We test street-lighting poles for towns, where they stand, to find the ones that need replacing.
We need a mobile stability tester for lighting poles: a walk-behind cart that bends a pole slightly and records force against movement.

1. Number: 5 a year, for our own crews.
2. Force: a 7 kN sideways test force, raised and held by one person. No slip of the operator may put more than 12 kN on a pole.
3. Poles: round, steel, 75 to 250 mm across. The service door ends 1,010 mm above the ground, and the force must act above it. The coating must stay sound.
4. Movement: follow the pole for at least 80 mm where the force acts.
5. Measurement: force at the pole known to 2 %. Bending must be told apart from movement in the ground, and the cart's own give must not enter the result.
6. Ground: no anchors or drilled holes. The rear of the cart may have to stand on ground up to 150 mm lower, beside a kerb. Paving must not be marked.
7. Driving: powered, at least 3.5 km/h, up 8 % ramps, 1 km on a charge. 24 V supply, 530 W rated draw. An emergency stop must cut the drive but not the test record.
8. Size: at most 250 kg with all instruments. It travels on a van floor 2.3 m long and passes a 900 mm gap when driven straight.
9. Weather: outdoors all year, in showers, from -5 to 35 °C.
10. Cost: aim for less than 15,000 euros a rig in material and bought parts.
11. Maker: a small plate-working and machining shop. There is no money for moulds or castings, and one fitter assembles each rig.

## Design

**1. Where 7 kN finds its reaction**
Ballast is the first idea. At a friction of 0.6, 7 kN needs 7 / 0.6 = 11.7 kN of weight, about 1.2 t against a limit of 250 kg. So the pole's own foot holds the cart: a ram pushes high and a sling pulls low. A rigid lower jaw would need adjusting from 75 to 250 mm; webbing fits them all and is kind to the coating.

The ram sits at 1,150 mm. Its 100 mm high pads then start at 1,100 mm, 90 mm above the door.

**2. A sling that also holds the nose down**
With a level sling near the ground, the couple is 7 kN x 1.12 m = 7.8 kN m. Over the 1.36 m from axle to rear foot that asks for 5.8 kN at the foot. The cart weighs only 2 kN, so its nose would lift.

The sling therefore rises at 35° from the pole's foot to the cart. Its tension is 7 / cos 35° = 8.5 kN, of which 4.9 kN points down. The test puts (7 x 1.150 - 7 x 0.345 - 4.9 x 0.036) / 1.362 = 4.0 kN on the foot, and the wheels keep the other 0.9 kN besides their share of the weight.

With its choker on the ground the sling stands at 51° and pulls 11.1 kN.

**3. A foot that finds the ground**
The further back the foot stands, the less it carries. Its pin lies 1,362 mm behind the axle, ahead of the handlebar, so the foot adds no length in the van. A self-locking Tr20x4 screw jack carries it, moving the sole from 58 mm above the wheels' plane to 28 mm below. Two more pin holes, 84 mm apart, reach 196 mm below. The jack's range exceeds that pitch, so no level is missed. The phenolic sole is 240 mm square: about 5.8 kN at the relief pressure gives 0.10 N/mm².

**4. Oil by hand**
An electric screw would need only 7 kN x 6 mm/s = 42 W, but also its own controller and brake. A hand pump holds on its check valve and costs less. The 40 mm piston needs 7,000 N / 1,257 mm² = 5.6 N/mm², or 56 bar; the relief valve opens at 70 bar, or 8.8 kN.

The stroke is 200 mm: 50 to clear the pole, 80 to follow it and 70 for inexact parking.

**5. One V for every pole**
A 90° V centres the pole. Each pad takes 7 / (2 cos 45°) = 4.95 kN. A 250 mm pole touches 147 mm out along the arm, and the pads end at 152 mm. The yoke is 30 mm thick. At the first screw hole, 60 mm out, the stress is 4,950 x 87 / (23.4 x 47² / 6) = 50 MPa. The R30 throat is worse. At 20 mm thick it would see an estimated 180 MPa, close to the fatigue limit even of 7075-T6; at 30 mm it sees 180 x 20 / 30 = 120 MPa in that alloy.

The head rocks ±8° on its pin. A pole bent 80 mm over 1,052 mm leans about 1.5 x 80 / 1,052 = 6.5°. The last 5 mm of the yoke's stem are milled back to 20 mm thick, or the cushion behind it would stop the head at about 5°.

**6. Taking up slack, then locking**
Hand-drawn webbing through a bought lock takes any length. A second pump and a steel crank draw it tight. This pump's relief valve also opens at 70 bar, or 5.4 kN on the cylinder's annulus. The test force would ask for 8.5 x 85 / 105 = 6.9 kN there, or 90 bar, and oil could yield during the test, so a sprung pin locks the crank first. It carries 8.5 x 85 / 225 = 3.2 kN, or 21 MPa in double shear.

**7. Two plates hold the main pivots**
A welded frame would have to be bored after welding, on a machine large enough for it. Two 15 mm 6061 plates, 130 mm apart, carry the main bores, and dowelled cross members align them. Steel plates of equal weight would be 5 mm thick, and the M8 countersinks alone are 4.5 mm deep.

**8. Driving**
At the 250 kg limit, an 8 % ramp with 3 % rolling drag needs 2,453 N x 0.11 = 270 N. The bought 400 W transaxle gives 2 x 30 N m / 0.2 m = 300 N, at 320°/s or 4.0 km/h.

The sling also loads the axle. With the steepest sling at the relief force, each wheel carries about 3.6 kN, 68 mm outside its axle tube: 3,600 x 68 / 2,651 mm³ = 92 MPa in the 30 mm C45 shaft. The axle is rated for 1,200 kg and each wheel for 600 kg.

**9. Measuring the pole, not the cart**
Oil pressure includes seal friction, so a 10 kN load cell sits directly behind the head. Only head and sling load the pole. A magnet-held laser on the pole shines on a frosted screen, watched by a camera on a separate tripod. A second sensor at the pole's foot shows ground movement.

**10. Hoses, leads and the stop**
The near pump feeds the ram through a throttle-check valve block, and the far one feeds the sling's cylinder directly. The load cell's lead hangs in a loop for the ram's stroke. The stop button opens the drive contactor; the measuring board has its own fused feed and the laptop its own battery.

**Making five a year**
- Side plates: laser-cut, bored on the router, tapped through a template.
- Shelves: laser-cut with stock on two edges, then faced to 130 mm and tapped.
- Pins and most bushes: turned from bar. Spacers: bar, faced and tapped.
- Brackets and trays: laser-cut and folded.
- Deck and tiller: sawn slotted profile, joined by slot nuts and tapped cores.
- Three electrical boxes: sawn from one rectangular tube.
- Camera can: spun from 1.5 mm aluminium.
- Tilt bosses: printed in nylon powder, so no mould.
- Bought: cylinders, pumps, transaxle, wheels, casters, jack screw, slings, sensors, laptop, camera and tripod.

**Assembly and service**
1. Lay down the far plate and fit its bushes.
2. Add the cross members with their batteries, valves and power box, then transaxle, jack, crank and ram.
3. Close with the near plate; fit its bushes, the amplifier box and the lock.
4. Add wheels, deck, casters, foot, tiller and desk.
5. Run hoses and leads; fill, bleed, set both relief valves to 70 bar and calibrate.

Batteries lift out through the lower window. The rear strap screw is awkward to reach.

**Check against the brief**
- 5 a year: met; nothing needs a mould or casting. One fitter needs a hoist to stand the closed frame up.
- 7 kN by one person: the ram gives the force at 56 bar; lever effort to be tested.
- 12 kN limit: met. The ram gives 8.8 kN at relief. The sling's cylinder has more leverage on the crank with its rod right out: with the ram on its inner stop it can reach 5.36 x 151 / 79 x cos 35° = 8.4 kN, and with a sling laid level by mistake 5.36 x 151 / 82 = 9.9 kN. With the far pump's relief valve at 135 bar, 1.5 times what the test force asks for, it could reach 16 kN, or 19 kN on a level sling. The lower setting still draws the sling tight, and the lock pin then takes the test force.
- 75 to 250 mm poles: met at the pads; sling length on the largest to be tested.
- Door: met, 90 mm clear.
- Coating and paving: to be tested.
- 80 mm movement: met at the ram, 150 mm beyond the drawn touch. Recording all of it is missed: the laser, 500 mm above the head, moves about 80 x (1 + 1.5 x 500 / 1,052) = 137 mm, and the screen shows 120 mm. It needs a larger screen, on a can that stands clear of the leaning pole.
- Force to 2 %, and ground movement told apart: to be tested. The cart's own give stays out, since laser and camera don't ride on it.
- 150 mm kerb: met, 196 mm.
- No anchors or drilled holes: none used; the sling's sure grip on the pole is missed so far, see below.
- 3.5 km/h and 8 %: met, 4.0 km/h and 300 N against 270 N.
- 1 km: to be tested. 15 minutes at 22 A uses 5.5 of 12 Ah, but the batteries give less than 12 Ah at that current and in the cold.
- 24 V, 530 W: missed by a few watts, 22 A x 24 V = 528 W for motor and brake, and a few watts for coil, lamp and board. Whether the limit counts those must be asked of the buyer. If it does, the motor must be rated at 20 A instead of 21 A, which still leaves about 300 x 20 / 21 = 286 N for the ramp.
- Stop keeps the record: met.
- 250 kg: met by estimate, 200 kg; a sum over all pieces gives about 220 kg. To be weighed.
- 2.3 m: met, about 1.98 m with the ram in.
- 900 mm: met, 790 mm driven straight. Casters swing out to about 1,070 mm on reversing.
- Weather: to be tested.
- Cost: not costed; all parts must be priced before release. Hand pumps, bought running gear and slotted profile serve it.

Trade-offs and open points:
- The load cell sees 8.8 kN from the ram at relief and up to 9.9 kN from the sling's cylinder, about its full range. With the relief valves at 84 and 135 bar it would be 6 % and up to 90 % over.
- A choked 2 t sling is good for about 15.7 kN. At 51° it sees 8.8 / cos 51° = 14.0 kN with the ram at relief, which leaves little to spare. With the near pump's relief valve at 84 bar it would see 16.7 kN. Its own cylinder, at relief and with the rod right out, would pull 23 kN at 135 bar; at 70 bar it pulls 23 x 70 / 135 = 11.9 kN.
- The sling must not creep up the pole, or the nose gets light. This is missed so far: bare webbing may slip on a wet pole. It needs a loose high-grip rubber mat under it, which the model doesn't have. How the mat stays in place while the sling is drawn tight, and its length for poles of 75 to 250 mm, must still be worked out, and the mat added, before the model's release. A pull test on wet poles of 75 and 250 mm, at relief force and 51°, must then show that the sling stays put.
- One tripod foot stands only 0.4 m from the pole, and another 0.2 m from the loaded near wheel, which soft ground may disturb. A stand further off, with the laser still on the screen, must be worked out and tried on soft ground.

design.py (build123d, millimetres) builds the pieces and their assembly, and ends with product, the parts list, where each made piece names the folder of its shop programs. Its other words: bodies: what moves as one, the first standing still; joins: how the copies of a body hold; joints: a tree, each at 0 in the pose drawn; after: joints that move first; stops: copies that meet at the end of a range; loops: pins that close a linkage; couples: gears, screws, belts and cables; rolls: how it runs on the floor; springs: their two ends; cables: drawn only; order: each copy with the way it comes from, and how far; show: about six seconds of the product at work; along: threaded on before the wire is fixed; beside: lies by the product; slings: cloth or cord fast to two bodies; yearly: how many are made in a year; spec: the ratings, loads, sizes and flows of such a product; drives: what moves each axis; tools: tool points with their payload; unit: two parts of one bought reducer or screw. Part 1 of 5:

FILE: design.py
"""Mobile stability tester for lighting poles: loading cart, pole instruments and camera tripod.

The origin lies on the floor under the middle of the main axle; the pole stands toward -x, the tiller points to +x.
"""

from collections import defaultdict
from functools import cache
from math import asin, atan2, cos, degrees, hypot, radians, sin, sqrt, tan
from typing import NamedTuple

from build123d import *


X, Y, Z = Vector(1, 0, 0), Vector(0, 1, 0), Vector(0, 0, 1)
SIDES = (-1, 1)

# Metric screws
PITCH = {3: 0.5, 4: 0.7, 5: 0.8, 6: 1, 8: 1.25, 10: 1.5, 12: 1.5, 16: 2}
CLEARANCE = {3: 3.4, 4: 4.5, 5: 5.5, 6: 6.6, 8: 9, 10: 11}
SUNK_HEAD = 2.24
DRILL_POINT = 118

# Side plates; places are (x, z)
PLATE_T, GAP = 15, 130
INNER, OUTER = GAP / 2, GAP / 2 + PLATE_T
NOSE_X, TOP_Z, BOTTOM_Z, SHOULDER_X, BACK_SLOPE = -155, 1220, 82, 165, 39.2
TAIL_X, EAR_X, EAR_Z = 1412, 1356, 314  # the tail and its ear lie between the foot's cheeks
STRUT_UPPER, STRUT_LOWER = 130, 117
WINDOW_X, WINDOW_R = 55, 30
UPPER_WINDOW_Z, LOWER_WINDOW_Z, LOWER_WINDOW_END = (648, 1090), (200, 500), 570
REAR_WINDOW_X, REAR_WINDOW_Z = 700, (210, 470, 535)
LIGHTENING_D = 58
LIGHTENING = [(-55, 1040), (-45, 570), (290, 570), (390, 955), (520, 835), (637, 425), (637, 285), (1072, 402), (1197, 298)]
SPARE_HOLES = [(-64, 903), (-26, 830), (701, 711), (756, 717)]

# Cross members between the side plates
SHELF_T, SPACER_D = 20, 30
DOWEL = (8, 28)
SPACERS = [(355, 570), (725, 685), (70, 125)]
NOSE_SPACER = (-45, 716)
BLOCKS, BLOCK_SIDE, BLOCK_SCREWS = [(680, 117), (1275, 117)], 70, 40
# Shelves: front x, rear x, top z, and the x of their screws
PEG_SHELF = (285, 385, 1056, (305, 345))
CLAMP_SHELF = (425, 560, 935, (445, 495))
DESK_SHELF = (588, 745, 790, (620, 660))
VALVE_SHELF = (80, 170, 630, (100, 150))
BATTERY_FLOOR = (235, 615, 108, (290, 540))
DECK_SEAT = (895, 1055, 300, (935, 1015))
POST_SEAT = (1025, 1190, 392, (1125, 1165))
HORN_BAR_X, HORN_Y, HORN_Z, HORN_BAR_SCREWS = -138, -40, 940, (920, 960)
TAIL_PLATE_X, TAIL_PLATE_Z, TAIL_PLATE_SCREWS = 1398, (160, 245), (180, 225)

# Flange bushes and what swings in them
BUSH_D, BUSH_T, BUSH_PCD, JOURNAL = 76, 10, 58, 25
BUSH_PILOT, BUSH_PILOT_L, JOURNAL_PLAY, PRESS = 40, 15.6, 0.06, 0.05
RAM_PIVOT, SPARE_PIVOT, PULL_PIVOT, CRANK_PIVOT = (0, 1150), (-92, 785), (20, 795), (-85, 415)
BUSHES = [RAM_PIVOT, SPARE_PIVOT, PULL_PIVOT, CRANK_PIVOT]
TRUNNION = (100, 128, 50)
PIN_SEAT, PIN_SEAT_L, PIN_L = 20, 18, 17
BARREL_D, PISTON_D, PISTON_L, ROD_D = 56, 40, 30, 25
COLLAR, COLLAR_SCREWS = (92, 58, 15), [(x, y) for x in (-37, 37) for y in (-18, 18)]

# The pole and the ram; the ram's sizes run forward from its trunnion
POLE_X, POLE_D, POLE_H = -390, 150, 2390
POLE_DOOR, POLE_DOOR_Z, POLE_DOOR_WAY = (110, 360), 830, -62
TEST_FORCE, PUSH_RELIEF, PULL_RELIEF = 7000, 8800, 5360  # in N; both pumps' relief valves open at 70 bar
RAM_BACK, RAM_OUT, RAM_SWING = 50, 150, (-3, 5)
RAM_BARREL, RAM_PORT = (-235, 78), -212
RAM_REST_X = (-70, 150)
BUFFER_D, BUFFER_W, BUFFER_SAG = 54, 20, 1
PAD_T, WING_T, WING_H, WING_SPAN, PAD_SPAN = 12, 10, 100, (11, 136), (25, 152)
WING_SCREWS, PAD_SCREWS = (60, 112), [(s, h) for s in (45, 115) for h in (-32, 32)]
WING_WASHER = (18, 6.4, 1.6)  # ISO 7093, M6
YOKE_T, YOKE_REACH, STEM_END = 30, 135, (5, 20)  # the stem's last 5 are milled to 20 thick, so that the cushion lets the head rock
YOKE_ARM, YOKE_THROAT, YOKE_SHOULDER = 47, 30, 30
STEM_W, YOKE_STEM, HEAD_PIN, HEAD_PIN_BACK, HEAD_ROCK = 30, 56, 12, 46, 8
CUSHION, CUSHION_GAP = (28, 30, 5), 4.2
YOKE_AT = round(RAM_PIVOT[0] - POLE_X - (POLE_D / 2 + PAD_T + WING_T) * sqrt(2), 2)
CLEVIS_SIDE, CLEVIS_L, CLEVIS_BACK = 60, 39, 13
CELL_D, CELL_L, CELL_SCREWS = 54, 36, [(x, y) for x in (-19, 19) for y in (-9, 9)]
ROD_THREAD, ROD_FLATS, TAB_T = 16, 22, 15
CLEVIS_AT = YOKE_AT - YOKE_STEM - CUSHION_GAP - CLEVIS_BACK
TAB_AT = CLEVIS_AT - CELL_L - TAB_T
GUIDE_AT, GUIDE_D, GUIDE_BUSH_D, GUIDE_BUSH, GUIDE_L = (33, 46), 12, 16, (30, 3), 300
SENSOR_AT, SENSOR_D, SENSOR_SPAN = (33, -46), 18, (-200, 76)

# Sling pull and lock
CRANK_T, CRANK_SEAT, CRANK_SHOULDER = 20, 36, 44
ROD_ARM = (PULL_PIVOT[0] - CRANK_PIVOT[0], 125)
PULL_LENGTH = PULL_PIVOT[1] - CRANK_PIVOT[1] - ROD_ARM[1]
PULL_IN, PULL_OUT, PULL_BARREL, PULL_PORT, FORK_W, FORK_PIN = 15, 48, (-105, 105), -85, 38, 16
TEE_SIDE, TEE_L, TEE_BRANCH = 22, 36, (22, 20)
SLING_W, SLING_T, SLING_SQUEEZE = 50, 3, 0.4
# The sling lies twice round the pole's foot and chokes itself. It runs straight up to the crank's eye, whose arm stands square to it, and holds the nose down:
# the main wheels stay loaded at the peak force at any slope over 25 degrees. It is steepest when its choker lies on the ground
SLING_ARM, SLING_EYE_R, SLING_SLOPE, SLING_STEEPEST, SLING_Z, SLING_WRAP = 85, 22, 35, 51, 2, (38, -52)
CHOKER_BARS, CHOKER_D, CHOKER_BRIDGE = [(144, 7.5), (124, -22.5)], 12, 10
# The webbing lock takes the sling at any length, round a drum and a nip bar; sizes run from its pin
DRUM_X, DRUM_D, NIP_X, NIP_D, WEB_LOCK_BACK, WEB_LOCK_CHEEK = -75, 26, -107, 16, (-52, -40), 6
TAIL_FOLDS_X, TAIL_FOLDS_Y, TAIL_FOLD_R = (-128, -68), -44, 3.5
LOCK_R, LOCK_PITCH, LOCK_HOLES, LOCK_D, LOCK_STROKE, LOCK_TIP = 225, 3.5, range(-1, 7), 20, 35, 20
LOCK_TIP_D, LOCK_HOLE_D, LOCK_FAN = 10, 10.5, (22.2, 16)
LOCK_BLOCK, LOCK_SLOT, LOCK_TIES = (60, -20, 55), (22, 27), [(-20, 42), (20, 42)]
LOCK_AT = (CRANK_PIVOT[0], CRANK_PIVOT[1] + LOCK_R)
LOCK_NOSE, LOCK_FLANGE, LOCK_PCD, LOCK_NECK, LOCK_GRIP_L = 36, (66, 10), 51, 30, 160
LOCK_SPIGOT, LOCK_STEM, LOCK_SOCKET, CROSS_PIN, CROSS_PIN_AT = 5, 12, 45, (4, 40), 35
REST_PEG, REST_PEG_R, REST_PEG_OUT = (5, 45), 13.3, 33
HORN_D, HORN_L, SPARE_SLING_DROP = 22, 90, 420

# Running gear
TYRE_D, TYRE_W, RIM_D, TRACK, TREAD_BLOCKS = 400, 112, 232, 660, 36
AXLE, AXLE_TUBE, AXLE_TUBE_END, AXLE_SCREWS = (0, TYRE_D / 2), 60, 262, [(x, z) for x in (-32, 32) for z in (-32, 32)]
HUB_L, HUB_CAP = 110, (45, 7)
SHAFT_D, SHAFT_COLLAR, KEY_W, KEY_OUT, KEYWAY = 30, 40, 8, 3, 3.3  # keyed for DIN 6885, 8 x 7
MOTOR_X, MOTOR_D, MOTOR_Z = 65, 80, (95, 245)
CASTER_X, CASTER_Y, CASTER_D, CASTER_W, CASTER_TRAIL, CASTER_TURN = 1075, 317, 260, 85, 86, 30
CASTER_JOGGLE_Z, CASTER_JOGGLE = (168, 178), 4
CASTER_PLATE, CASTER_HOLES = (110, 135, 5), [(x, y) for x in (-40, 40) for y in (-52.5, 52.5)]

# Foot
FOOT_PIVOT, FOOT_LIFT = (1362, 124), 58
SOLE_T, FOOT_T, FOOT_SIDE, FOOT_OFFSET = 12, 12, 240, 15
CHEEK_T, CHEEK_W, CHEEK_H, CHEEK_Y, CHEEK_PITCH = 15, 120, 310, OUTER + 1, 84
CHEEK_SCREWS, SOLE_SCREWS = (-35, 35), [(x, y) for x in (-95, 95) for y in (-85, 85)]
CHEEK_SPARE_HOLE = (45, -50)
FOOT_BUSH_D, FOOT_PLAY, PIN_CAP = 32, 1, (66, 7)
ROLLER_AT, ROLLER_CORE, ROLLER_D, ROLLER_L = (1384, 286), 52, 70, 112
ROLLER_HUB, ROLLER_SEAT, ROLLER_JOURNAL_L = 36, 28, 12
# A screw jack between the side plates raises the foot for driving, and lowers it to the ground. It spans more than the pitch of the cheeks' holes,
# so the sole reaches any level from 58 above the wheels' plane to 196 below. It leans forward; its sizes run up its axis from the foot's pin
JACK_LEAN, JACK_SLOT, JACK_D, JACK_LEAD, JACK_JOURNAL, JACK_TOP = 30, FOOT_BUSH_D + 0.8, 20, 4, 12, 248
JACK_RISE, JACK_DROP = round(FOOT_LIFT / cos(radians(JACK_LEAN)), 1), 33
JACK_COLLAR, JACK_BUSH, JACK_BUSH_FLANGE = (23, 3), (16, 16), (26, 3)
SLIDE_SIDE, SLIDE_SPAN, SLIDE_BORE = 45, (-26, 123), 24
JACK_NUT, JACK_NUT_SPIGOT, JACK_NUT_FLANGE, JACK_NUT_SCREWS = (30, 22), 3, 8, [(x, y) for x in (-16, 16) for y in (-16, 16)]
BRIDGE_W, BRIDGE_SPAN, BRIDGE_SLOT, BRIDGE_TIES = 40, (162, 232), (47, 54), (176, 212)
HANDWHEEL_D, HANDWHEEL_HUB, HANDWHEEL_RIM, HANDWHEEL_PIN_AT, HANDWHEEL_HANDLE = 70, (40, 18), 8, 5, (16, 30)

# Slotted profile on a 40 grid with 8 mm slots
GRID, SLOT_W, SLOT_LIP, SLOT_ROOM, SLOT_DEPTH, CORE_D = 40, 8, 4, 20, 12.5, 6.8
SLOT_PLATE_T = 10

# Deck, tool rail and the stowed claw
DECK_X, DECK_Z, DECK_HALF, DECK_STUB_L, DECK_END_T = DECK_SEAT[0], DECK_SEAT[2], 385, 200, 5
STUB_TIE = 170
DECK_END_SCREWS, DECK_SEAT_SCREWS = (20, 100, 140, 220), [(x, y) for x in (20, 140) for y in (-40, 40)]
RAIL_Y, RAIL_SLOPE, RAIL_L, RAIL_END_H = GRID / 2 - DECK_HALF, 27, 340, 120
PROP_AT, REST_AT, REST_H, REST_BAR = (DECK_X + GRID, -GRID / 2), (DECK_X + 3 * GRID, 225), 100, (-40, 100)
STRAP_T, STRAP_R = 5, 7
KNEE_T, KNEE_R, KNEE_SCREWS, KNEE_RAIL_SCREWS = 8, 8, (60, 100), (40, 80)
TOOL_POST_SCREWS = (25, 60)
TOOL_POST_X, TOOL_POST_TOP, STAY_Z, STAY_H, STAY_SCREWS = 875, 620, 548, 60, (-15, 15)
CLAW_GAP, CLAW_T, CLAW_ROOT, CLAW_SLOPE, CLAW_HANDLE, CLAW_BLOCK_L, CLAW_TOE = 44, 5, (668, 355), 25, (25, 235), 30, 72
CHOCK_SCREWS = [(338, 184), (358, 160)]
PEG_D, PEG_L, SIDE_PEG, TOP_PEG_X = 35, 145, (590, 122), 347

# Tiller; u runs along it from its root, w square to it
TILLER_ROOT, TILLER_SLOPE, TILLER_SPAN = (860, 631), 19, (-70, 782)
TILLER_SEAT_SPAN, TILLER_SEAT_SCREWS, TILLER_SEAT_NUTS = (-70, 22), (-54, -10), (-32, 9)
POST_X, GUSSET_T, GUSSET_Z, GUSSET_SCREW_Z, GUSSET_NUTS = 1072, 10, 608, 630, (205, 248)
PUMP_Y, PUMP_FEET, PUMP_EAR_Y, PUMP_PLATE, PUMP_BAR_L, PUMP_BAR_SCREWS = 170, (55, 620), 48, (70, 460, 10), 180, (65, 100)
PUMP_HEAD, PUMP_TANK_END, PUMP_TANK, PUMP_AXIS_W = (25, 155), 610, 80, 72
LEVER_PIVOT, LEVER_L, LEVER_SWING, LEVER_CATCH_U = (58, 152), 588, 50, 272
HANDLEBAR_L, GRIP_D, GRIP_L = 400, 32, 140
HANDLEBAR_GUSSET_U, HANDLEBAR_GUSSET_Y = (735, 765), (-75, 75)
STOP_BUTTON_U, STOP_BUTTON_SCREW_U, DRIVE_LEVER_SCREWS = 688, 745, (-135, 25)
HANGER_SPAN, HANGER_T, HANGER_NUTS = (285, 505), 5, (298, 492)
TRAY_Y, TRAY_T, TRAY_R, TRAY_W, TRAY_NUTS = 169, 4, 5, 325, (25, 70)
TRAY_START, TRAY_L, TRAY_SLOPE, TRAY_SPARE_HOLES = (1222, 592), 158, -13, [(1416, 644), (1430, 660)]
TRAY_STAY_X, TRAY_STAY_Y, TRAY_STAY_W, TRAY_STAY_FOOT, TRAY_STAY_HOLE = 1358, GRID / 2, 30, 38, 24
QUIVER, QUIVER_AT, QUIVER_LEAN, QUIVER_SCREWS = (50, 5, 110), (1385, 630), 24, (25, 85)

# Boxes cut from one rectangular tube
CASE, CASE_WALL, LID, LID_SCREWS = (160, 120), 6, (170, 120, 5), [(x, y) for x in (-77, 77) for y in (-40, 40)]
AMP_AT, AMP_L, AMP_SCREWS = (245, 1043), 90, [(-40, 30), (40, 30)]
AMP_GLANDS, AMP_FACE_SCREWS = [(21 * k, -35) for k in range(-3, 4)], (-38, 17)
USB_AT, USB_THREAD, USB_L = (56, 8), 20, 22
BOARD, BOARD_AT, BOARD_LIFT, BOARD_HOLES = (104, 64, 1.6), (-18, 16), 15, [(x, y) for x in (-47, 47) for y in (-27, 27)]
BOARD_PLUGS = {"supply": -37, "load": -25, "travel": -12, "pressure": -0.5, "tilt": 11, "foot": 22.5, "pull": 34}
BOARD_PLUG_Y, BOARD_USB_Y = -25, 9
CONTROL_U, CONTROL_Y, CONTROL_L, CONTROL_SCREWS = 395, -135, 120, [(x, z) for x in (-50, 50) for z in (25, 80)]
CONTROL_GLANDS = [(x, -36) for x in (-51, -17, 17, 51)]
CONTROLLER, CONTROLLER_Y, CONTROLLER_SCREWS, CONTROLLER_TERMINAL_Y = (130, 66, 36), 18, (-58, 58), 36
LAMP_AT, SOCKET_AT, CONTROL_FACE_SCREWS = (40, -8), (-48, 34), [(-58, 6), (-44, -16)]
POWER_X, POWER_L, POWER_SCREWS = 750, 195, [(-55, -30), (-55, 30)]
POWER_GLANDS = [(-56, y) for y in (-39, -13, 13, 39)]
ISOLATOR_X, ISOLATOR_SCREWS = 22, (-28, 28)
CONTACTOR_AT, FUSE_AT = (25, -22), (25, 32)
BATTERY, BATTERY_X, BATTERY_STRAP = (151, 98, 95), (349.5, 500.5), (30, 2, 3)
BATTERY_STRAP_SCREWS = (252, 598)
TERMINAL_AT, TERMINAL_H, MAIN_FUSE = (59.5, 34), 5, (22, 20, 22)

# Desk, holders and fittings
DESK_X, DESK_Z, DESK_TURN, DESK, DESK_OFFSET = 623, 993, 36, (380, 220, 10), 12
DESK_POST_D, DESK_SLEEVE_D, DESK_SLEEVE_Z, DESK_KNOB_Z = 24, 40, (705, 880), 732
LAPTOP, LAPTOP_LID, LAPTOP_SCREWS = (280, 200, 40), (280, 200, 20), (-100, 100)
TOGGLES, TOGGLE_SCREWS = [(CLAMP_SHELF, 468, 25, 180), (DESK_SHELF, 682, -30, 0), (DESK_SHELF, 682, 30, 0)], (-18, 18)
HOLDERS, HOLDER_D, HOLDER_L, HOLDER_BORE, HOLDER_STAND, HOLDER_SCREWS = [(212, 575), (545, 570)], 74, 88, 36, 35, (-25, 25)
PROBE_TUBE_L, PROBE_WALL = 290, 3
HOOK_AT, HOOK_SCREWS, HOOK_L = (-18, 952), [(32, -22), (32, 22)], 245
BIN_X, BIN_Z = (290, 580), (606, 850)
BIN_DEPTH, BIN_T, BIN_R = 180, 3, 4
BIN_SCREWS, GUARD_SCREWS = [(410, 578), (480, 578)], [(115, 590), (235, 612), (245, 1040)]
MANIFOLD, MANIFOLD_SCREWS = (70, 60, 78), [(-24, -19), (24, 19)]
INLET_AT, OUTLET_AT, GAUGE_AT, FITTING_L = (-14, 14), (-10, 45), (14, -12), 12
PIPE_THREAD = (13.157, 1.337)  # G1/4

# Tripod and camera can
TRIPOD_AT, TRIPOD_H, TRIPOD_SPREAD, TRIPOD_HINGE, TRIPOD_LEGS = (-632, -320), 1600, 520, (55, 1560), (101, 221, 341)
TRIPOD_THREAD = (15.875, 2.309)  # 5/8-11 UNC, the surveyor's centre screw
SPIGOT_D, SPIGOT_L, SPIGOT_FLANGE, SPIGOT_NECK = 35, 60, (70, 6), (31, 30, 41)  # the 35 mm lighting-stand spigot
SLEEVE_D, SLEEVE_L, SLEEVE_SCREWS, PAN_KNOB_Z, PAN_KNOB_WAY = 50, 82, (-15, 15), 35.5, -30
PAN, TILT = -115, 37
FORK_T, FORK_R, FORK_BAR, FORK_HALF, FORK_KNEE, FORK_H, FORK_LEAN = 5, 7, 40, 104, (34, 75), 250, 55
CAN_T, CAN_R, CAN_BELLY, CAN_TOP, CAN_L, CAN_BEADS = 1.5, 81, 95, 150, 305, (52, 68)
CAP_R, CAP_L, CAP_SEAM = 73, 90, 14
SCREEN_D, SCREEN_T = 138, 3
CAN_PLATE, CAMERA_SCREWS, CAN_CABLE, GROMMET_D = (186, 3), [(x, y) for x in (-16, 16) for y in (-16, 16)], 25, 20
BOSS_SCREWS, BOSS_FLOOR, WASHER_T = (-26, 26), 5, 2
BOSS_RAIL = (86, 16, 7)

# Instruments on the pole
LASER_WAY, LASER_Z, LASER_POST = 198, 1880, (32, 125)
FOOT_SENSOR_WAY, FOOT_SENSOR_Z = -80, 240
SHOE, SHOE_V, SHOE_MAGNETS, SHOE_SCREWS, SHOE_SEAT, MAGNET = (60, 16, 120), 12, (13, 107), (45, 75), (8, 4.5), (20, 5)
SHOE_BACK, SHOE_TOUCH = SHOE[1] - SHOE[0] / 2 * tan(radians(SHOE_V)), POLE_D / 2 * tan(radians(SHOE_V))


def back_z(x, below=0):
    """Height of the side plate's sloping back at x, or of a line so far inside it."""
    return TOP_Z - (x - SHOULDER_X) * tan(radians(BACK_SLOPE)) - below / cos(radians(BACK_SLOPE))


def back_x(z, below=0):
    return SHOULDER_X + (back_z(SHOULDER_X, below) - z) / tan(radians(BACK_SLOPE))


def polar(r, angle, centre=(0, 0)):
    return centre[0] + r * cos(radians(angle)), centre[1] + r * sin(radians(angle))


def ring(pcd, count, start=0, centre=(0, 0)):
    return [polar(pcd / 2, start + 360 * k / count, centre) for k in range(count)]


def spot(origin, z=Z, x=None):
    return Location(Plane(origin, x_dir=x, z_dir=z))


def across(place, y, side=-1):
    """At a place (x, z) of the side view, with its own z pointing to that side of the cart."""
    return spot((place[0], y, place[1]), Y * side, X)


def point(frame, *xyz):
    return (frame * Pos(*xyz)).position


def way(frame, direction):
    return point(frame, *direction) - frame.position


def side_view(frame, *xyz):
    return point(frame, *xyz).X, point(frame, *xyz).Z


TILLER = Location((TILLER_ROOT[0], 0, TILLER_ROOT[1]), (0, -TILLER_SLOPE, 0))
RAM = spot((RAM_PIVOT[0], 0, RAM_PIVOT[1]), -X, Z)
PULL = spot((PULL_PIVOT[0], 0, PULL_PIVOT[1]), -Z, -X)
AMP = Location((AMP_AT[0], -OUTER - CASE[1] / 2, AMP_AT[1]), (0, BACK_SLOPE, 0)) * Pos(0, 0, -AMP_L / 2)
RAIL = Location((DECK_X, RAIL_Y, DECK_Z + GRID / 2 / cos(radians(RAIL_SLOPE))), (0, -RAIL_SLOPE, 0))
CLAW = Location((CLAW_ROOT[0], RAIL_Y, CLAW_ROOT[1]), (0, -CLAW_SLOPE, 0))
RAM_RESTS = [(RAM_REST_X[0], RAM_PIVOT[1] - (BARREL_D + BUFFER_D) / 2 + BUFFER_SAG),
             (RAM_REST_X[1], round(RAM_PIVOT[1] - RAM_REST_X[1] * tan(radians(RAM_SWING[1])) - (BARREL_D + SPACER_D) / 2 / cos(radians(RAM_SWING[1])), 1))]
STAY_FOOT_X = TOOL_POST_X + 32
SLING_EYE = polar(SLING_ARM, SLING_SLOPE - 90)
WEB_LOCK = Location((CRANK_PIVOT[0] + SLING_EYE[0], 0, CRANK_PIVOT[1] + SLING_EYE[1]), (0, -SLING_SLOPE, 0))
JACK = Location((FOOT_PIVOT[0], 0, FOOT_PIVOT[1]), (0, -JACK_LEAN, 0))
TRAY_FLOOR = Location((TRAY_START[0], 0, TRAY_START[1]), (0, -TRAY_SLOPE, 0)) * Pos(0, 0, -TRAY_R)


# ---------------------------------------------------------------- holes, outlines, steps and folds


class Bore(NamedTuple):
    """A machined hole. kind: drill, flat, tap or ream; d is cut to size_depth, its pilot to depth; sink: countersink diameter."""

    at: Vector
    along: Vector
    kind: str
    d: float
    size_depth: float
    depth: float
    pitch: float = 0
    sink: float = 0
    through: bool = False

    @property
    def pilot(self):
        return {"drill": self.d, "flat": self.d, "tap": round(self.d - self.pitch + 0.001, 1), "ream": self.d - 0.3}[self.kind]


def drilled(at, along, d, depth, through=True):
    return Bore(Vector(at), along, "drill", d, depth, depth, through=through)


def clear(at, along, m, depth):
    return drilled(at, along, CLEARANCE[m], depth)


def sunk(at, along, m, depth):
    return clear(at, along, m, depth)._replace(sink=SUNK_HEAD * m)


def pocket(at, along, d, depth):
    return Bore(Vector(at), along, "flat", d, depth, depth)


def tapped(at, along, m, depth, through=False, pitch=None):
    pitch = pitch or PITCH[m]
    return Bore(Vector(at), along, "tap", m, depth, depth if through else depth + 3 * pitch, pitch, through=through)


def reamed(at, along, d, depth, through=True):
    return Bore(Vector(at), along, "ream", d, depth, depth if through else depth + 2, through=through)


def drill(holes):
    """Takes the holes out of the part that is being built."""
    for layer in range(3):
        tools = []
        for h in holes:
            place, lead = Plane(h.at, z_dir=h.along), 0.01
            if layer == 0 and h.sink:
                tools.append(Solid.make_cone(h.sink / 2 + lead, h.pilot / 2, (h.sink - h.pilot) / 2 + lead, place.offset(-lead)))
            elif layer == 1:
                tools.append(Solid.make_cylinder(h.d / 2, h.size_depth + lead + lead * h.through, place.offset(-lead)))
            elif layer == 2 and not h.through and h.kind != "flat":
                tip = h.depth + h.pilot / 2 / tan(radians(DRILL_POINT / 2))
                section = Face(Wire.make_polygon([(0, 0, 0), (h.pilot / 2, 0, 0), (h.pilot / 2, 0, h.depth), (0, 0, tip)]))
                tools.append(place * Solid.revolve(section, 360, Axis.Z))
        if tools:
            add(tools, mode=Mode.SUBTRACT)


def finished(builder, holes=(), **facts):
    """The part, carrying what its programs need: its holes, and its blank, section, steps or folds."""
    part = builder.part
    part.holes, part.facts = list(holes), facts
    return part


def path(points, closed=True):
    """Edges through (x, y) or (x, y, corner radius)."""
    corners, ends = [Vector(*p[:2]) for p in points], []
    for k, (here, given) in enumerate(zip(corners, points)):
        if len(given) < 3 or not given[2]:
            ends.append([here])
            continue
        back, on = (corners[k - 1] - here).normalized(), (corners[(k + 1) % len(corners)] - here).normalized()
        half = radians(back.get_angle(on)) / 2
        reach = given[2] / tan(half)
        ends.append([here + back * reach, here + (back + on).normalized() * (given[2] / sin(half) - given[2]), here + on * reach])
    edges = []
    for k, end in enumerate(ends):
        if len(end) == 3:
            edges.append(Edge.make_three_point_arc(*end))
        following = ends[(k + 1) % len(ends)][0]
        if (closed or k < len(ends) - 1) and (following - end[-1]).length > 1e-6:
            edges.append(Edge.make_line(end[-1], following))
    return edges


def outline(points):
    face = Face(Wire(path(points)))
    return face if face.normal_at().Z > 0 else -face


def circles(places, d):
    """Round holes in the sketch that is being drawn."""
    with Locations(*places):
        Circle(d / 2, mode=Mode.SUBTRACT)


def stepped(steps, chamfer=0.5, bore=0, start=0):
    """Half the section of a turned piece, as (r, z): steps are (diameter, length), and their outer corners are broken."""
    points, z = [], start
    for k, (d, length) in enumerate(steps):
        before, after = steps[k - 1][0] if k else 0, steps[k + 1][0] if k + 1 < len(steps) else 0
        points += [(d / 2 - chamfer, z), (d / 2, z + chamfer)] if d - before > 2 * chamfer + 0.5 else [(d / 2, z)]
        z += length
        points += [(d / 2, z - chamfer), (d / 2 - chamfer, z)] if d - after > 2 * chamfer + 0.5 else [(d / 2, z)]
    return [(bore / 2, start), *points, (bore / 2, z)]


def spin_round(points):
    """Revolves half a section (r, z) about z, in the part that is being built."""
    revolve(Plane.XZ * outline(points), Axis.Z)


def turned(steps, holes=(), chamfer=0.5):
    with BuildPart() as p:
        spin_round(stepped(steps, chamfer))
        drill(holes)
    return finished(p, holes, steps=steps, chamfer=chamfer)


def spun_wall(inside):
    """Half the section of a spun shell: the line of its inside, and the same line one wall further out."""
    corners, outside = [Vector(*p[:2]) for p in inside], []
    runs = [(b - a).normalized() for a, b in zip(corners, corners[1:])]
    for k, (here, given) in enumerate(zip(corners, inside)):
        a, b = runs[max(k - 1, 0)], runs[min(k, len(runs) - 1)]
        out = here + (a + b).cross(Z) * (CAN_T / (1 + a.dot(b)))
        outside.append((out.X, out.Y, given[2] + (CAN_T if a.cross(b).Z > 0 else -CAN_T) if len(given) > 2 else 0))
    return inside + outside[::-1]


class Fold(NamedTuple):
    """A bend at an edge of a sheet: the edge's middle, the way out from it, its width, the angle (+ is up), and the leaf beyond."""

    at: tuple
    heading: float
    width: float
    angle: float
    leaf: Sketch
    folds: tuple = ()


def fold_up(leaf, folds, t, r, frame=Location()):
    """Adds a sheet and all its flanges to the part that is being built."""
    add(frame * Solid.extrude(leaf.face(), Z * t))
    for fold in folds:
        edge, centre = frame * Location(fold.at, fold.heading - 90), t + r if fold.angle > 0 else -r
        section = Face(Wire.make_polygon([(x * fold.width / 2, 0, z) for x, z in ((-1, 0), (1, 0), (1, t), (-1, t))]))
        add(edge * Solid.revolve(section, abs(fold.angle), Axis((0, 0, centre), X if fold.angle > 0 else -X)))
        fold_up(fold.leaf, fold.folds, t, r, edge * Pos(0, 0, centre) * Rot(fold.angle, 0, 0) * Pos(0, 0, -centre))


def folded(leaf, folds, t, r):
    with BuildPart() as p:
        fold_up(leaf, folds, t, r)
    return finished(p, leaf=leaf, folds=folds, thickness=t, radius=r)


def tongue(width, length, holes=(), d=9, corner=5):
    """A leaf that runs out along +y from its bend."""
    with BuildSketch() as s:
        add(outline([(-width / 2, 0), (width / 2, 0), (width / 2, length, corner), (-width / 2, length, corner)]))
        if holes:
            circles(holes, d)
    return s.sketch


def block(x, y, z, mode=Mode.ADD):
    """A box between two values on each axis, in the part that is being built."""
    with Locations((sum(x) / 2, sum(y) / 2, sum(z) / 2)):
        Box(abs(x[1] - x[0]), abs(y[1] - y[0]), abs(z[1] - z[0]), mode=mode)


def rod(start, direction, d, length, mode=Mode.ADD):
    add(Solid.make_cylinder(d / 2, length, Plane(start, z_dir=direction)), mode=mode)


def slab(points, y0, y1, mode=Mode.ADD):
    """An outline of the side view (x, z), drawn out from y0 to y1."""
    extrude(Plane.XZ.offset(-y0) * outline(points), amount=y1 - y0, dir=Y, mode=mode)


def both(half):
    return -half, half


# ---------------------------------------------------------------- frame


def shelf_ties(sizes):
    return [(x, sizes[2] - SHELF_T / 2) for x in sizes[3]]


def block_ties(at):
    return ring(BLOCK_SCREWS * sqrt(2), 2, 45, at) + ring(BLOCK_SCREWS * sqrt(2), 2, 135, at)


# Countersunk M8 screws through both side plates, by the cross member that they hold
DOWELLED = {"Peg shelf": shelf_ties(PEG_SHELF), "Clamp shelf": shelf_ties(CLAMP_SHELF), "Desk shelf": shelf_ties(DESK_SHELF),
            "Valve shelf": shelf_ties(VALVE_SHELF), "Battery floor": shelf_ties(BATTERY_FLOOR), "Deck seat": shelf_ties(DECK_SEAT),
            "Power block": block_ties(BLOCKS[0]), "Tail block": block_ties(BLOCKS[1]),
            "Tail plate": [(TAIL_PLATE_X, z) for z in TAIL_PLATE_SCREWS], "Horn bar": [(HORN_BAR_X, z) for z in HORN_BAR_SCREWS],
            "Lock block": [(LOCK_AT[0] + x, LOCK_AT[1] + z) for x, z in LOCK_TIES], "Jack bridge": [side_view(JACK, 0, 0, s) for s in BRIDGE_TIES]}
AXLE_TIES = [(AXLE[0] + x, AXLE[1] + z) for x, z in AXLE_SCREWS]
FRAME_TIES = [*SPACERS, *RAM_RESTS, *AXLE_TIES, *[at for ties in DOWELLED.values() for at in ties]]
TILLER_TIES = [*shelf_ties(POST_SEAT), *[side_view(TILLER, u, 0, -(GRID + SHELF_T) / 2) for u in TILLER_SEAT_SCREWS]]
# A dowel between its first two screws locates each member on the far plate, and two more locate the near plate
DOWELS = {name: ((a[0] + b[0]) / 2, (a[1] + b[1]) / 2) for name, (a, b, *_) in DOWELLED.items()}
NEAR_DOWELS, DOWEL_IN = ["Lock block", "Tail block"], DOWEL[1] - PLATE_T
BUSH_SCREWS = [place for centre in BUSHES for place in ring(BUSH_PCD, 6, 0, centre)]
# What is screwed to the near plate from inside, and from outside
AMP_PLACES, DRIVER_HOLE = [side_view(AMP, x, 0, z) for x, z in AMP_SCREWS], 16
HOLDER_PLACES = [(x + dx, z) for x, z in HOLDERS for dx in HOLDER_SCREWS]
HOOK_PLACES = [(HOOK_AT[0] + x, HOOK_AT[1] + z) for x, z in HOOK_SCREWS]
STAY_PLACES = [(STAY_FOOT_X, STAY_Z + z) for z in STAY_SCREWS]


def side_plate_blank(driver_holes=()):
    low, mid, high = REAR_WINDOW_Z
    deck_end, ear_r = DECK_SEAT[1] + 5, (TAIL_X - EAR_X) / 2 - 2
    # The jack's slot is open below, so that the foot's bush can pass the plate's edge
    slot_end, mouth = side_view(JACK, 0, 0, JACK_RISE + 1), side_view(JACK, 0, 0, -3 * JACK_DROP)
    with BuildSketch() as s:
        add(outline([(NOSE_X, BOTTOM_Z, 15), (TAIL_X, BOTTOM_Z, 3), (TAIL_X, EAR_Z, ear_r), (EAR_X, EAR_Z, ear_r), (EAR_X, back_z(EAR_X), 8),
                     (SHOULDER_X, TOP_Z, 8), (NOSE_X, TOP_Z, 4)]))
        SlotCenterPoint((Vector(*slot_end) + Vector(*mouth)) / 2, slot_end, JACK_SLOT, mode=Mode.SUBTRACT)
        z0, z1 = UPPER_WINDOW_Z
        add(outline([(WINDOW_X, z0, WINDOW_R), (back_x(z0, STRUT_UPPER), z0, 16), (back_x(z1, STRUT_UPPER), z1, WINDOW_R), (WINDOW_X, z1, WINDOW_R)]),
            mode=Mode.SUBTRACT)
        z0, z1 = LOWER_WINDOW_Z
        add(outline([(x, z, WINDOW_R) for x, z in ((WINDOW_X, z0), (LOWER_WINDOW_END, z0), (LOWER_WINDOW_END, z1), (WINDOW_X, z1))]), mode=Mode.SUBTRACT)
        # The rear window leaves a pedestal under the deck
        add(outline([(REAR_WINDOW_X, low, WINDOW_R), (DECK_X - 5, low, WINDOW_R), (DECK_X - 5, DECK_Z, 3), (deck_end, DECK_Z, 3), (deck_end, low, 15),
                     (back_x(low, STRUT_LOWER), low, 18), (back_x(high, STRUT_LOWER), high, 45), (REAR_WINDOW_X, mid, WINDOW_R)]), mode=Mode.SUBTRACT)
        circles(LIGHTENING, LIGHTENING_D)
        circles([AXLE], AXLE_TUBE + 1)
        if driver_holes:
            circles(driver_holes, DRIVER_HOLE)
    return s.sketch


def side_plate_holes(z, inward, dowelled):
    return [*[sunk((*at, z), inward, 8, PLATE_T) for at in FRAME_TIES + TILLER_TIES], clear((*NOSE_SPACER, z), inward, 8, PLATE_T),
            *[tapped((*at, z), inward, 5, PLATE_T, through=True) for at in BUSH_SCREWS],
            *[reamed((*at, z), inward, BUSH_PILOT, PLATE_T) for at in BUSHES], reamed((*ROLLER_AT, z), inward, ROLLER_SEAT, PLATE_T),
            *[reamed((*DOWELS[name], z), inward, DOWEL[0], PLATE_T) for name in dowelled]]


def make_near_plate():
    blank, z = side_plate_blank(), PLATE_T
    holes = [*side_plate_holes(z, -Z, NEAR_DOWELS), reamed((*LOCK_AT, z), -Z, LOCK_NOSE, z),
             *[tapped((*at, z), -Z, 5, z, through=True) for at in ring(LOCK_PCD, 3, 90, LOCK_AT)],
             *[clear((*at, z), -Z, 6, z) for at in AMP_PLACES + HOLDER_PLACES + SPARE_HOLES],
             clear((*SIDE_PEG, z), -Z, 8, z), clear((DESK_X, DESK_KNOB_Z, z), -Z, 8, z),
             *[tapped((*at, z), -Z, 6, z, through=True) for at in HOOK_PLACES + STAY_PLACES + CHOCK_SCREWS]]
    with BuildPart() as p:
        extrude(blank, amount=PLATE_T)
        drill(holes)
    return finished(p, holes, blank=blank)


def make_far_plate():
    blank = side_plate_blank(AMP_PLACES)
    holes = [*side_plate_holes(0, Z, DOWELS), *[tapped((*at, 0), Z, 6, PLATE_T, through=True) for at in BIN_SCREWS + GUARD_SCREWS]]
    with BuildPart() as p:
        extrude(blank, amount=PLATE_T)
        drill(holes)
    return finished(p, holes, blank=blank)


def make_flange_bush():
    top = BUSH_PILOT_L + BUSH_T
    holes = [reamed((0, 0, 0), Z, JOURNAL, top)._replace(sink=JOURNAL + 1), *[sunk((*at, top), -Z, 5, BUSH_T) for at in ring(BUSH_PCD, 6)]]
    return turned([(BUSH_PILOT - 0.03, BUSH_PILOT_L), (BUSH_D, BUSH_T)], holes, chamfer=1)


def make_spacer():
    return turned([(SPACER_D, GAP)], [tapped((0, 0, 0), Z, 8, 25), tapped((0, 0, GAP), -Z, 8, 25)])


def dowel_hole(at, along):
    return reamed(at, along, DOWEL[0], DOWEL_IN + 1, through=False)


def cross_block(more):
    holes = [*[tapped((*at, side * INNER), Z * -side, 8, 22) for at in block_ties((0, 0)) for side in SIDES], dowel_hole((0, 0, -INNER), Z), *more]
    with BuildPart() as p:
        Box(BLOCK_SIDE, BLOCK_SIDE, GAP)
        drill(holes)
    return finished(p, holes)


def make_tail_block():
    return cross_block([dowel_hole((0, 0, INNER), -Z)])


def make_power_block():
    return cross_block([tapped((POWER_X + x - BLOCKS[0][0], BLOCK_SIDE / 2, y), -Y, 8, 18) for x, y in POWER_SCREWS])


def cross_plate(x0, x1, screws, holes=(), windows=(), dowelled=True):
    """A plate between the side plates, tapped in both edges; it keeps the cart's x."""
    holes = [*[tapped((x, side * INNER, SHELF_T / 2), Y * -side, 8, 22) for x in screws for side in SIDES],
             *[dowel_hole((sum(screws[:2]) / 2, INNER, SHELF_T / 2), -Y)] * dowelled, *holes]
    with BuildPart() as p:
        with BuildSketch() as blank:
            add(outline([(x0, -INNER), (x1, -INNER), (x1, INNER), (x0, INNER)]))
            for places, d in windows:
                circles(places, d)
        extrude(amount=SHELF_T)
        drill(holes)
    return finished(p, holes, blank=blank.sketch)


def shelf(sizes, holes=(), windows=(), dowelled=True):
    return cross_plate(sizes[0], sizes[1], sizes[3], holes, windows, dowelled)


def toggle_screws(on):
    return [(x, y + dy) for sizes, x, y, _ in TOGGLES if sizes is on for dy in TOGGLE_SCREWS]


def make_peg_shelf():
    return shelf(PEG_SHELF, [clear((TOP_PEG_X, 0, SHELF_T), -Z, 8, SHELF_T)])


def make_clamp_shelf():
    return shelf(CLAMP_SHELF, [tapped((*at, SHELF_T), -Z, 5, SHELF_T, through=True) for at in toggle_screws(CLAMP_SHELF)])


def make_desk_shelf():
    wall = DESK_X - DESK_SHELF[0] - DESK_SLEEVE_D / 2
    holes = [*[tapped((*at, SHELF_T), -Z, 5, SHELF_T, through=True) for at in toggle_screws(DESK_SHELF)],
             tapped((DESK_SHELF[0], 0, SHELF_T / 2), X, 8, wall + 1, through=True)]
    return shelf(DESK_SHELF, holes, [([(DESK_X, 0)], DESK_SLEEVE_D + 0.4)])


def make_valve_shelf():
    middle = (VALVE_SHELF[0] + VALVE_SHELF[1]) / 2
    return shelf(VALVE_SHELF, [tapped((middle + x, y, SHELF_T), -Z, 6, SHELF_T, through=True) for x, y in MANIFOLD_SCREWS])


def make_battery_floor():
    return shelf(BATTERY_FLOOR, [tapped((x, 0, SHELF_T), -Z, 6, SHELF_T, through=True) for x in BATTERY_STRAP_SCREWS],
                 [([(x, 0) for x in (330, 425, 510)], 64)])


def cores(at):
    """The two core holes of a 40 x 80 profile that stands there."""
    return [(at[0] + dx, at[1]) for dx in both(GRID / 2)]


def make_deck_seat():
    places = [*[(DECK_X + x, y) for x, y in DECK_SEAT_SCREWS], *cores(PROP_AT)]
    return shelf(DECK_SEAT, [clear((*at, SHELF_T), -Z, 8, SHELF_T) for at in places])


def make_post_seat():
    return shelf(POST_SEAT, [clear((POST_X + dx, -GRID / 2, SHELF_T), -Z, 8, SHELF_T) for dx in both(GRID / 2)], dowelled=False)


def make_tiller_seat():
    return cross_plate(*TILLER_SEAT_SPAN, TILLER_SEAT_SCREWS, [clear((u, y, SHELF_T), -Z, 8, SHELF_T) for u in TILLER_SEAT_NUTS for y in both(GRID / 2)],
                       dowelled=False)


def make_horn_bar():
    return cross_plate(HORN_Z - 32, HORN_Z + 32, HORN_BAR_SCREWS, [clear((HORN_Z, HORN_Y, SHELF_T), -Z, 8, SHELF_T)])


def make_tail_plate():
    """It ties the side plates together behind the jack's slots."""
    return cross_plate(*TAIL_PLATE_Z, TAIL_PLATE_SCREWS)


def make_sling_horn():
    """Short and off the middle, it stays clear of the pole when the ram is right in."""
    return turned([(HORN_D, HORN_L - 10), (HORN_D + 14, 10)], [tapped((0, 0, 0), Z, 8, 20)], chamfer=1)


def make_stow_peg():
    return turned([(PEG_D, PEG_L)], [tapped((0, 0, 0), Z, 8, 20)], chamfer=1.5)


# ---------------------------------------------------------------- ram and head


def trunnion_block(more=()):
    h, w, t = TRUNNION
    holes = [reamed((0, 0, t / 2), -Z, BARREL_D, t), *more,
             reamed((0, w / 2, 0), -Y, PIN_SEAT, w),
             *[tapped((x, y, t / 2), -Z, 8, 22) for x, y in COLLAR_SCREWS]]
    with BuildPart() as p:
        Box(h, w, t)
        drill(holes)
    return finished(p, holes)


def make_ram_block():
    h, _, t = TRUNNION
    return trunnion_block([reamed((*GUIDE_AT, t / 2), -Z, GUIDE_BUSH_D, t), reamed((*SENSOR_AT, t / 2), -Z, SENSOR_D, t),
                           tapped((h / 2, SENSOR_AT[1], 0), -X, 5, h / 2 - SENSOR_AT[0] - SENSOR_D / 2 + 1, through=True)])


def make_pull_block():
    return trunnion_block()


def make_trunnion_pin():
    return turned([(JOURNAL - JOURNAL_PLAY, PIN_L), (PIN_SEAT + PRESS, PIN_SEAT_L)], chamfer=0.8)


PORT_R = BARREL_D / 2 - 0.05


def port(z):
    return tapped((-PORT_R, 0, z), X, PIPE_THREAD[0], 15, pitch=PIPE_THREAD[1])


def make_nipple():
    with BuildPart() as p:
        with BuildSketch():
            RegularPolygon(9.5, 6, major_radius=False)
        extrude(amount=FITTING_L)
        rod((0, 0, 0), -Z, PIPE_THREAD[0], 12)
        rod((0, 0, -12), Z, 6, 12 + FITTING_L, Mode.SUBTRACT)
    return p.part


TEE_TAPS = [tapped((0, 0, TEE_L), -Z, PIPE_THREAD[0], 14, pitch=PIPE_THREAD[1]),
            tapped((TEE_BRANCH[1], 0, TEE_BRANCH[0]), -X, PIPE_THREAD[0], 14, pitch=PIPE_THREAD[1])]


def make_tee():
    """Its swivel nut lets the branch be set upright"""
    with BuildPart() as p:
        with BuildSketch():
            RegularPolygon(9.5, 6, major_radius=False)
        extrude(amount=TEE_BRANCH[0] - TEE_SIDE / 2)
        block((-TEE_SIDE / 2, TEE_BRANCH[1]), both(TEE_SIDE / 2), (TEE_BRANCH[0] - TEE_SIDE / 2, TEE_L))
        rod((0, 0, 0), -Z, PIPE_THREAD[0], 12)
        rod((0, 0, -12), Z, 6, 12 + TEE_L, Mode.SUBTRACT)
        drill(TEE_TAPS)
    return p.part


def barrel(span, room, collar_z, port_z):
    """A single-acting cylinder with its collar and its G1/4 port; the return spring, seals and oil way are left out"""
    with BuildPart() as p:
        spin_round(stepped([(BARREL_D - 0.1, span[1] - span[0])], 2, start=span[0]))
        with BuildSketch(Plane.XY.offset(collar_z)):
            RectangleRounded(*COLLAR[:2], 6)
            circles(COLLAR_SCREWS, CLEARANCE[8])
        extrude(amount=COLLAR[2])
        with BuildSketch(Plane.XY.offset(span[0])):
            RegularPolygon(11, 6)
        extrude(amount=-6)
        drill([port(port_z)])
        rod((0, 0, room[0]), Z, PISTON_D, room[1] - room[0], Mode.SUBTRACT)
        rod((0, 0, room[1]), Z, ROD_D, span[1] - room[1], Mode.SUBTRACT)
    return p.part


RAM_PISTON = -137


def make_ram_barrel():
    return barrel(RAM_BARREL, (RAM_PISTON - RAM_BACK, RAM_PISTON + PISTON_L + RAM_OUT), TRUNNION[2] / 2, RAM_PORT)


def make_ram_rod():
    """It turns freely in its barrel, and is screwed into the tab by its flats"""
    with BuildPart() as p:
        spin_round(stepped([(PISTON_D - 0.08, PISTON_L), (ROD_D - 0.08, TAB_AT - RAM_PISTON - PISTON_L), (ROD_THREAD, TAB_T - 1)], 1, start=RAM_PISTON))
        for side in SIDES:
            block(both(ROD_D), (side * ROD_FLATS / 2, side * ROD_D), (TAB_AT - 14, TAB_AT - 3), Mode.SUBTRACT)
    return p.part


CELL_TAPS = [tapped((*at, z), along, 5, 14) for at in CELL_SCREWS for z, along in ((0, Z), (CELL_L, -Z))]


def make_load_cell():
    """The screws in its two faces hold the head square to the tab"""
    with BuildPart() as p:
        spin_round(stepped([(CELL_D, CELL_L)], 1))
        rod((-CELL_D / 2 + 2, 0, CELL_L / 2), -X, 10, 10)
        drill(CELL_TAPS)
    return p.part


def make_ram_tab():
    """It carries the load cell and the travel sensor's rod, and the guide rod keeps it from turning"""
    (x, y), low = GUIDE_AT, -CELL_D / 2 - 1
    holes = [tapped((0, 0, 0), Z, ROD_THREAD, TAB_T, through=True), *[sunk((*at, 0), Z, 5, TAB_T) for at in CELL_SCREWS],
             clear((*GUIDE_AT, 0), Z, 6, TAB_T), clear((*SENSOR_AT, 0), Z, 4, TAB_T)]
    with BuildPart() as p:
        with BuildSketch() as blank:
            add(outline([(low, -22, 18), (x - 8, -y - 11, 8), (x + 11, -y - 11, 9), (x + 11, y + 11, 9), (x - 8, y + 11, 8), (low, 22, 18)]))
        extrude(amount=TAB_T)
        drill(holes)
    return finished(p, holes, blank=blank.sketch)


def make_guide_rod():
    holes = [tapped((0, 0, GUIDE_L), -Z, 6, 14)]
    with BuildPart() as p:
        spin_round(stepped([(GUIDE_D, GUIDE_L)]))
        drill(holes)
    return finished(p, holes, steps=[(GUIDE_D, GUIDE_L)], chamfer=0.5)


def make_guide_bush():
    length, flange = GUIDE_BUSH
    return turned([(GUIDE_BUSH_D + PRESS, length), (GUIDE_BUSH_D + 4, flange)], [reamed((0, 0, 0), Z, GUIDE_D + 0.1, length + flange)])


def make_travel_sensor():
    with BuildPart() as p:
        spin_round(stepped([(8, 10), (SENSOR_D - 0.1, SENSOR_SPAN[1] - SENSOR_SPAN[0])], 1, start=SENSOR_SPAN[0] - 10))
        rod((0, 0, SENSOR_SPAN[0] + 10), Z, 7.1, SENSOR_SPAN[1] - SENSOR_SPAN[0], Mode.SUBTRACT)
    return p.part


def make_travel_rod():
    with BuildPart() as p:
        rod((0, 0, RAM_PISTON), Z, 7, TAB_AT - RAM_PISTON)
        rod((0, 0, TAB_AT), -Z, 4, 12, Mode.SUBTRACT)
    return p.part

def make_ram_buffer():
    """Stretched over the front rest: it carries the ram level, and gives when the nose rises under load"""
    with BuildPart() as p:
        with BuildSketch() as blank:
            Circle(BUFFER_D / 2)
            Circle(SPACER_D / 2 - 0.6, mode=Mode.SUBTRACT)
        extrude(amount=BUFFER_W)
    return finished(p, blank=blank.sketch)


def make_head_clevis():
    """The head rocks in it, so that it lies flat on the bending pole and the load cell feels thrust alone."""
    side, slot = CLEVIS_SIDE, STEM_W + 0.6
    holes = [*[sunk((y, x, CLEVIS_BACK), -Z, 5, CLEVIS_BACK) for x, y in CELL_SCREWS],
             reamed((side / 2, 0, YOKE_AT - HEAD_PIN_BACK - CLEVIS_AT), -X, HEAD_PIN, side)]
    with BuildPart() as p:
        block(both(side / 2), both(side / 2), (0, CLEVIS_L))
        block(both(slot / 2), both(side / 2), (CLEVIS_BACK, CLEVIS_L), Mode.SUBTRACT)
        drill(holes)
    return finished(p, holes, slot=(slot, CLEVIS_L - CLEVIS_BACK))


def make_head_cushion():
    """Squeezed behind the yoke's stem, it keeps the free head upright"""
    with BuildPart() as p:
        with BuildSketch() as blank:
            RectangleRounded(*CUSHION[:2], 2)
        extrude(amount=CUSHION[2])
    return finished(p, blank=blank.sketch)


# DIN 6799 clips by their pin: groove, outside, thickness, mouth
CLIPS = {HEAD_PIN: (9, 18.5, 1.1, 7.6), FORK_PIN: (12, 23, 1.3, 10.3)}
PIN_HEAD, PIN_END_PLAY = 4, 0.3


def clip_pin(d, grip):
    groove, _, t, _ = CLIPS[d]
    return turned([(d + 6, PIN_HEAD), (d - JOURNAL_PLAY, grip + PIN_END_PLAY), (groove, t + 0.1), (d - JOURNAL_PLAY, 4)], chamfer=0.3)


def make_head_pin():
    return clip_pin(HEAD_PIN, CLEVIS_SIDE)


def make_head_yoke():
    """A 90 degree V that opens along +x from its inner corner; its throat is well rounded, and its shoulders clear the clevis."""
    tip = polar(YOKE_REACH, 45)
    half = [(*tip, 2), (*polar(YOKE_ARM, 135, tip), 10), (-YOKE_SHOULDER, YOKE_ARM * sqrt(2) - YOKE_SHOULDER, 10), (-YOKE_SHOULDER, STEM_W / 2, 3),
            (-YOKE_STEM, STEM_W / 2, 2)]
    holes = [reamed((-HEAD_PIN_BACK, STEM_W / 2, YOKE_T / 2), -Y, HEAD_PIN, STEM_W),
             *[clear((*polar(s, 45 * side), YOKE_T / 2), Vector(*polar(1, 135 * side)), 6, YOKE_ARM) for s in WING_SCREWS for side in SIDES]]
    with BuildPart() as p:
        with BuildSketch() as blank:
            add(outline([(0, 0, YOKE_THROAT), *half, *[(x, -y, r) for x, y, r in half[::-1]]]))
        extrude(amount=YOKE_T)
        for side in SIDES:
            block((-YOKE_STEM - 1, STEM_END[0] - YOKE_STEM), both(STEM_W), (YOKE_T / 2 + side * STEM_END[1] / 2, YOKE_T / 2 + side * YOKE_T), Mode.SUBTRACT)
        drill(holes)
    return finished(p, holes, blank=blank.sketch)


def head_leaf(span, t, holes, notched=False):
    with BuildPart() as p:
        with BuildSketch() as blank:
            with Locations((sum(span) / 2, 0)):
                RectangleRounded(span[1] - span[0], WING_H, 6)
            if notched:
                RectangleRounded(2 * (YOKE_THROAT + 2), YOKE_T + 2, 4, mode=Mode.SUBTRACT)
        extrude(amount=t)
        drill(holes)
    return finished(p, holes, blank=blank.sketch)


def make_head_wing():
    """Its inner end is notched round the yoke's throat"""
    return head_leaf(WING_SPAN, WING_T, [*[tapped((s, 0, WING_T), -Z, 6, WING_T, through=True) for s in WING_SCREWS],
                                         *[clear((*at, WING_T), -Z, 5, WING_T) for at in PAD_SCREWS]], notched=True)


def make_head_pad():
    """It stands out past its wing, so that poles of 75 to 250 bear on its face."""
    return head_leaf(PAD_SPAN, PAD_T, [tapped((*at, PAD_T), -Z, 5, PAD_T, through=True) for at in PAD_SCREWS])


# ---------------------------------------------------------------- sling pull and lock


def make_crank():
    """Sling's eye below, rod's eye behind, lock fan above; the fan's rear edge is the lock's last seat"""
    (eye_x, eye_z), (rear, rim), r = ROD_ARM, LOCK_FAN, SLING_EYE_R
    first, last = (90 + LOCK_PITCH * k for k in (LOCK_HOLES[0], LOCK_HOLES[-1]))
    arm = lambda out, back: polar(back, SLING_SLOPE, polar(out, SLING_SLOPE - 90))
    holes = [reamed((0, 0, CRANK_T), -Z, CRANK_SEAT, CRANK_T), reamed((*ROD_ARM, CRANK_T), -Z, FORK_PIN, CRANK_T),
             drilled((*SLING_EYE, CRANK_T), -Z, FORK_PIN + 1, CRANK_T),
             *[drilled((*polar(LOCK_R, 90 + LOCK_PITCH * k), CRANK_T), -Z, LOCK_HOLE_D, CRANK_T)._replace(sink=LOCK_HOLE_D + 1) for k in LOCK_HOLES]]
    with BuildPart() as p:
        with BuildSketch() as blank:
            add(outline([(-44, -40, 38), (*arm(40, -r), 15), (*arm(SLING_ARM + r, -r), r - 1), (*arm(SLING_ARM + r, r), r - 1), (*arm(35, 40), 40),
                         (80, 62, 60), (eye_x + 32, eye_z - 7, 22), (eye_x + 5, eye_z + 33, 22), (rear, 75, 14), (rear, LOCK_R + rim, 6),
                         (*polar(LOCK_R + rim + 5, (first + last) / 2), 200), (*polar(LOCK_R + rim, last + 4.5), 8), (-42, 20, 100)]))
        extrude(amount=CRANK_T)
        drill(holes)
    return finished(p, holes, blank=blank.sketch)


def make_crank_shaft():
    inside, journal = TRUNNION[1] / 2 - CRANK_T / 2, (JOURNAL - JOURNAL_PLAY, BUSH_PILOT_L + BUSH_T)
    return turned([journal, (CRANK_SHOULDER, inside), (CRANK_SEAT + PRESS, CRANK_T), (CRANK_SEAT - 1, inside), journal], chamfer=0.8)


def make_pull_barrel():
    return barrel(PULL_BARREL, (-20 - PULL_IN, -20 + PISTON_L + PULL_OUT), -TRUNNION[2] / 2 - COLLAR[2], PULL_PORT)


def make_pull_rod():
    throat = PULL_LENGTH - 40
    with BuildPart() as p:
        spin_round(stepped([(PISTON_D - 0.08, PISTON_L), (ROD_D - 0.08, throat - PISTON_L + 10)], 1, start=-20))
        slab([(-18, throat - 15), (18, throat - 15), (18, PULL_LENGTH + 18, 17), (-18, PULL_LENGTH + 18, 17)], *both(FORK_W / 2))
        block(both(20), both(CRANK_T / 2 + 0.4), (throat, PULL_LENGTH + 20), Mode.SUBTRACT)
        rod((0, -FORK_W, PULL_LENGTH), Y, FORK_PIN, 2 * FORK_W, Mode.SUBTRACT)
    return p.part


def make_fork_pin():
    return clip_pin(FORK_PIN, FORK_W)


def make_lock_block():
    """It straddles the crank's fan, so that the lock pin bears on both sides"""
    (width, low, high), (slot, floor) = LOCK_BLOCK, LOCK_SLOT
    holes = [*[reamed((0, 0, INNER), -Z, d, depth, through=False) for d, depth in ((LOCK_D, INNER), (LOCK_TIP_D, INNER + LOCK_TIP + 4))],
             *[tapped((*at, side * INNER), Z * -side, 8, 22) for at in LOCK_TIES for side in SIDES],
             *[dowel_hole((0, LOCK_TIES[0][1], side * INNER), Z * -side) for side in SIDES]]
    with BuildPart() as p:
        block(both(width / 2), (low, high), both(INNER))
        block(both(width / 2), (low, floor), both(slot / 2), Mode.SUBTRACT)
        drill(holes)
    return finished(p, holes, slot=(slot, floor - low))


LOCK_REACH = PLATE_T + LOCK_SPIGOT
LOCK_TOP = LOCK_REACH + LOCK_NECK
LOCK_ROOM = LOCK_TOP - 8
LOCK_PIN_L = LOCK_TIP + INNER - LOCK_SPIGOT - LOCK_STROKE
LOCK_SPRING = {"wire": 1.4, "outer": 16, "active_coils": 14, "free_length": 96, "fitted_length": LOCK_ROOM + LOCK_STROKE}


def make_lock_sleeve():
    """Drawn out and turned half round, the grip sets its peg in the dimple, and the lock stays open."""
    holes = [drilled((0, 0, 0), Z, LOCK_STEM + 0.2, LOCK_TOP), pocket((0, 0, 0), Z, LOCK_SPRING["outer"] + 1.2, LOCK_ROOM),
             drilled((0, -REST_PEG_R, LOCK_TOP), -Z, CLEARANCE[5], REST_PEG_OUT + 1.5, through=False), pocket((0, REST_PEG_R, LOCK_TOP), -Z, CLEARANCE[5], 1),
             *[sunk((*at, LOCK_REACH + LOCK_FLANGE[1]), -Z, 5, LOCK_FLANGE[1]) for at in ring(LOCK_PCD, 3, 90)]]
    return turned([(LOCK_D - 0.05, LOCK_SPIGOT + 1), (LOCK_NOSE - 0.03, PLATE_T - 1), LOCK_FLANGE, (36, LOCK_NECK - LOCK_FLANGE[1])], holes)
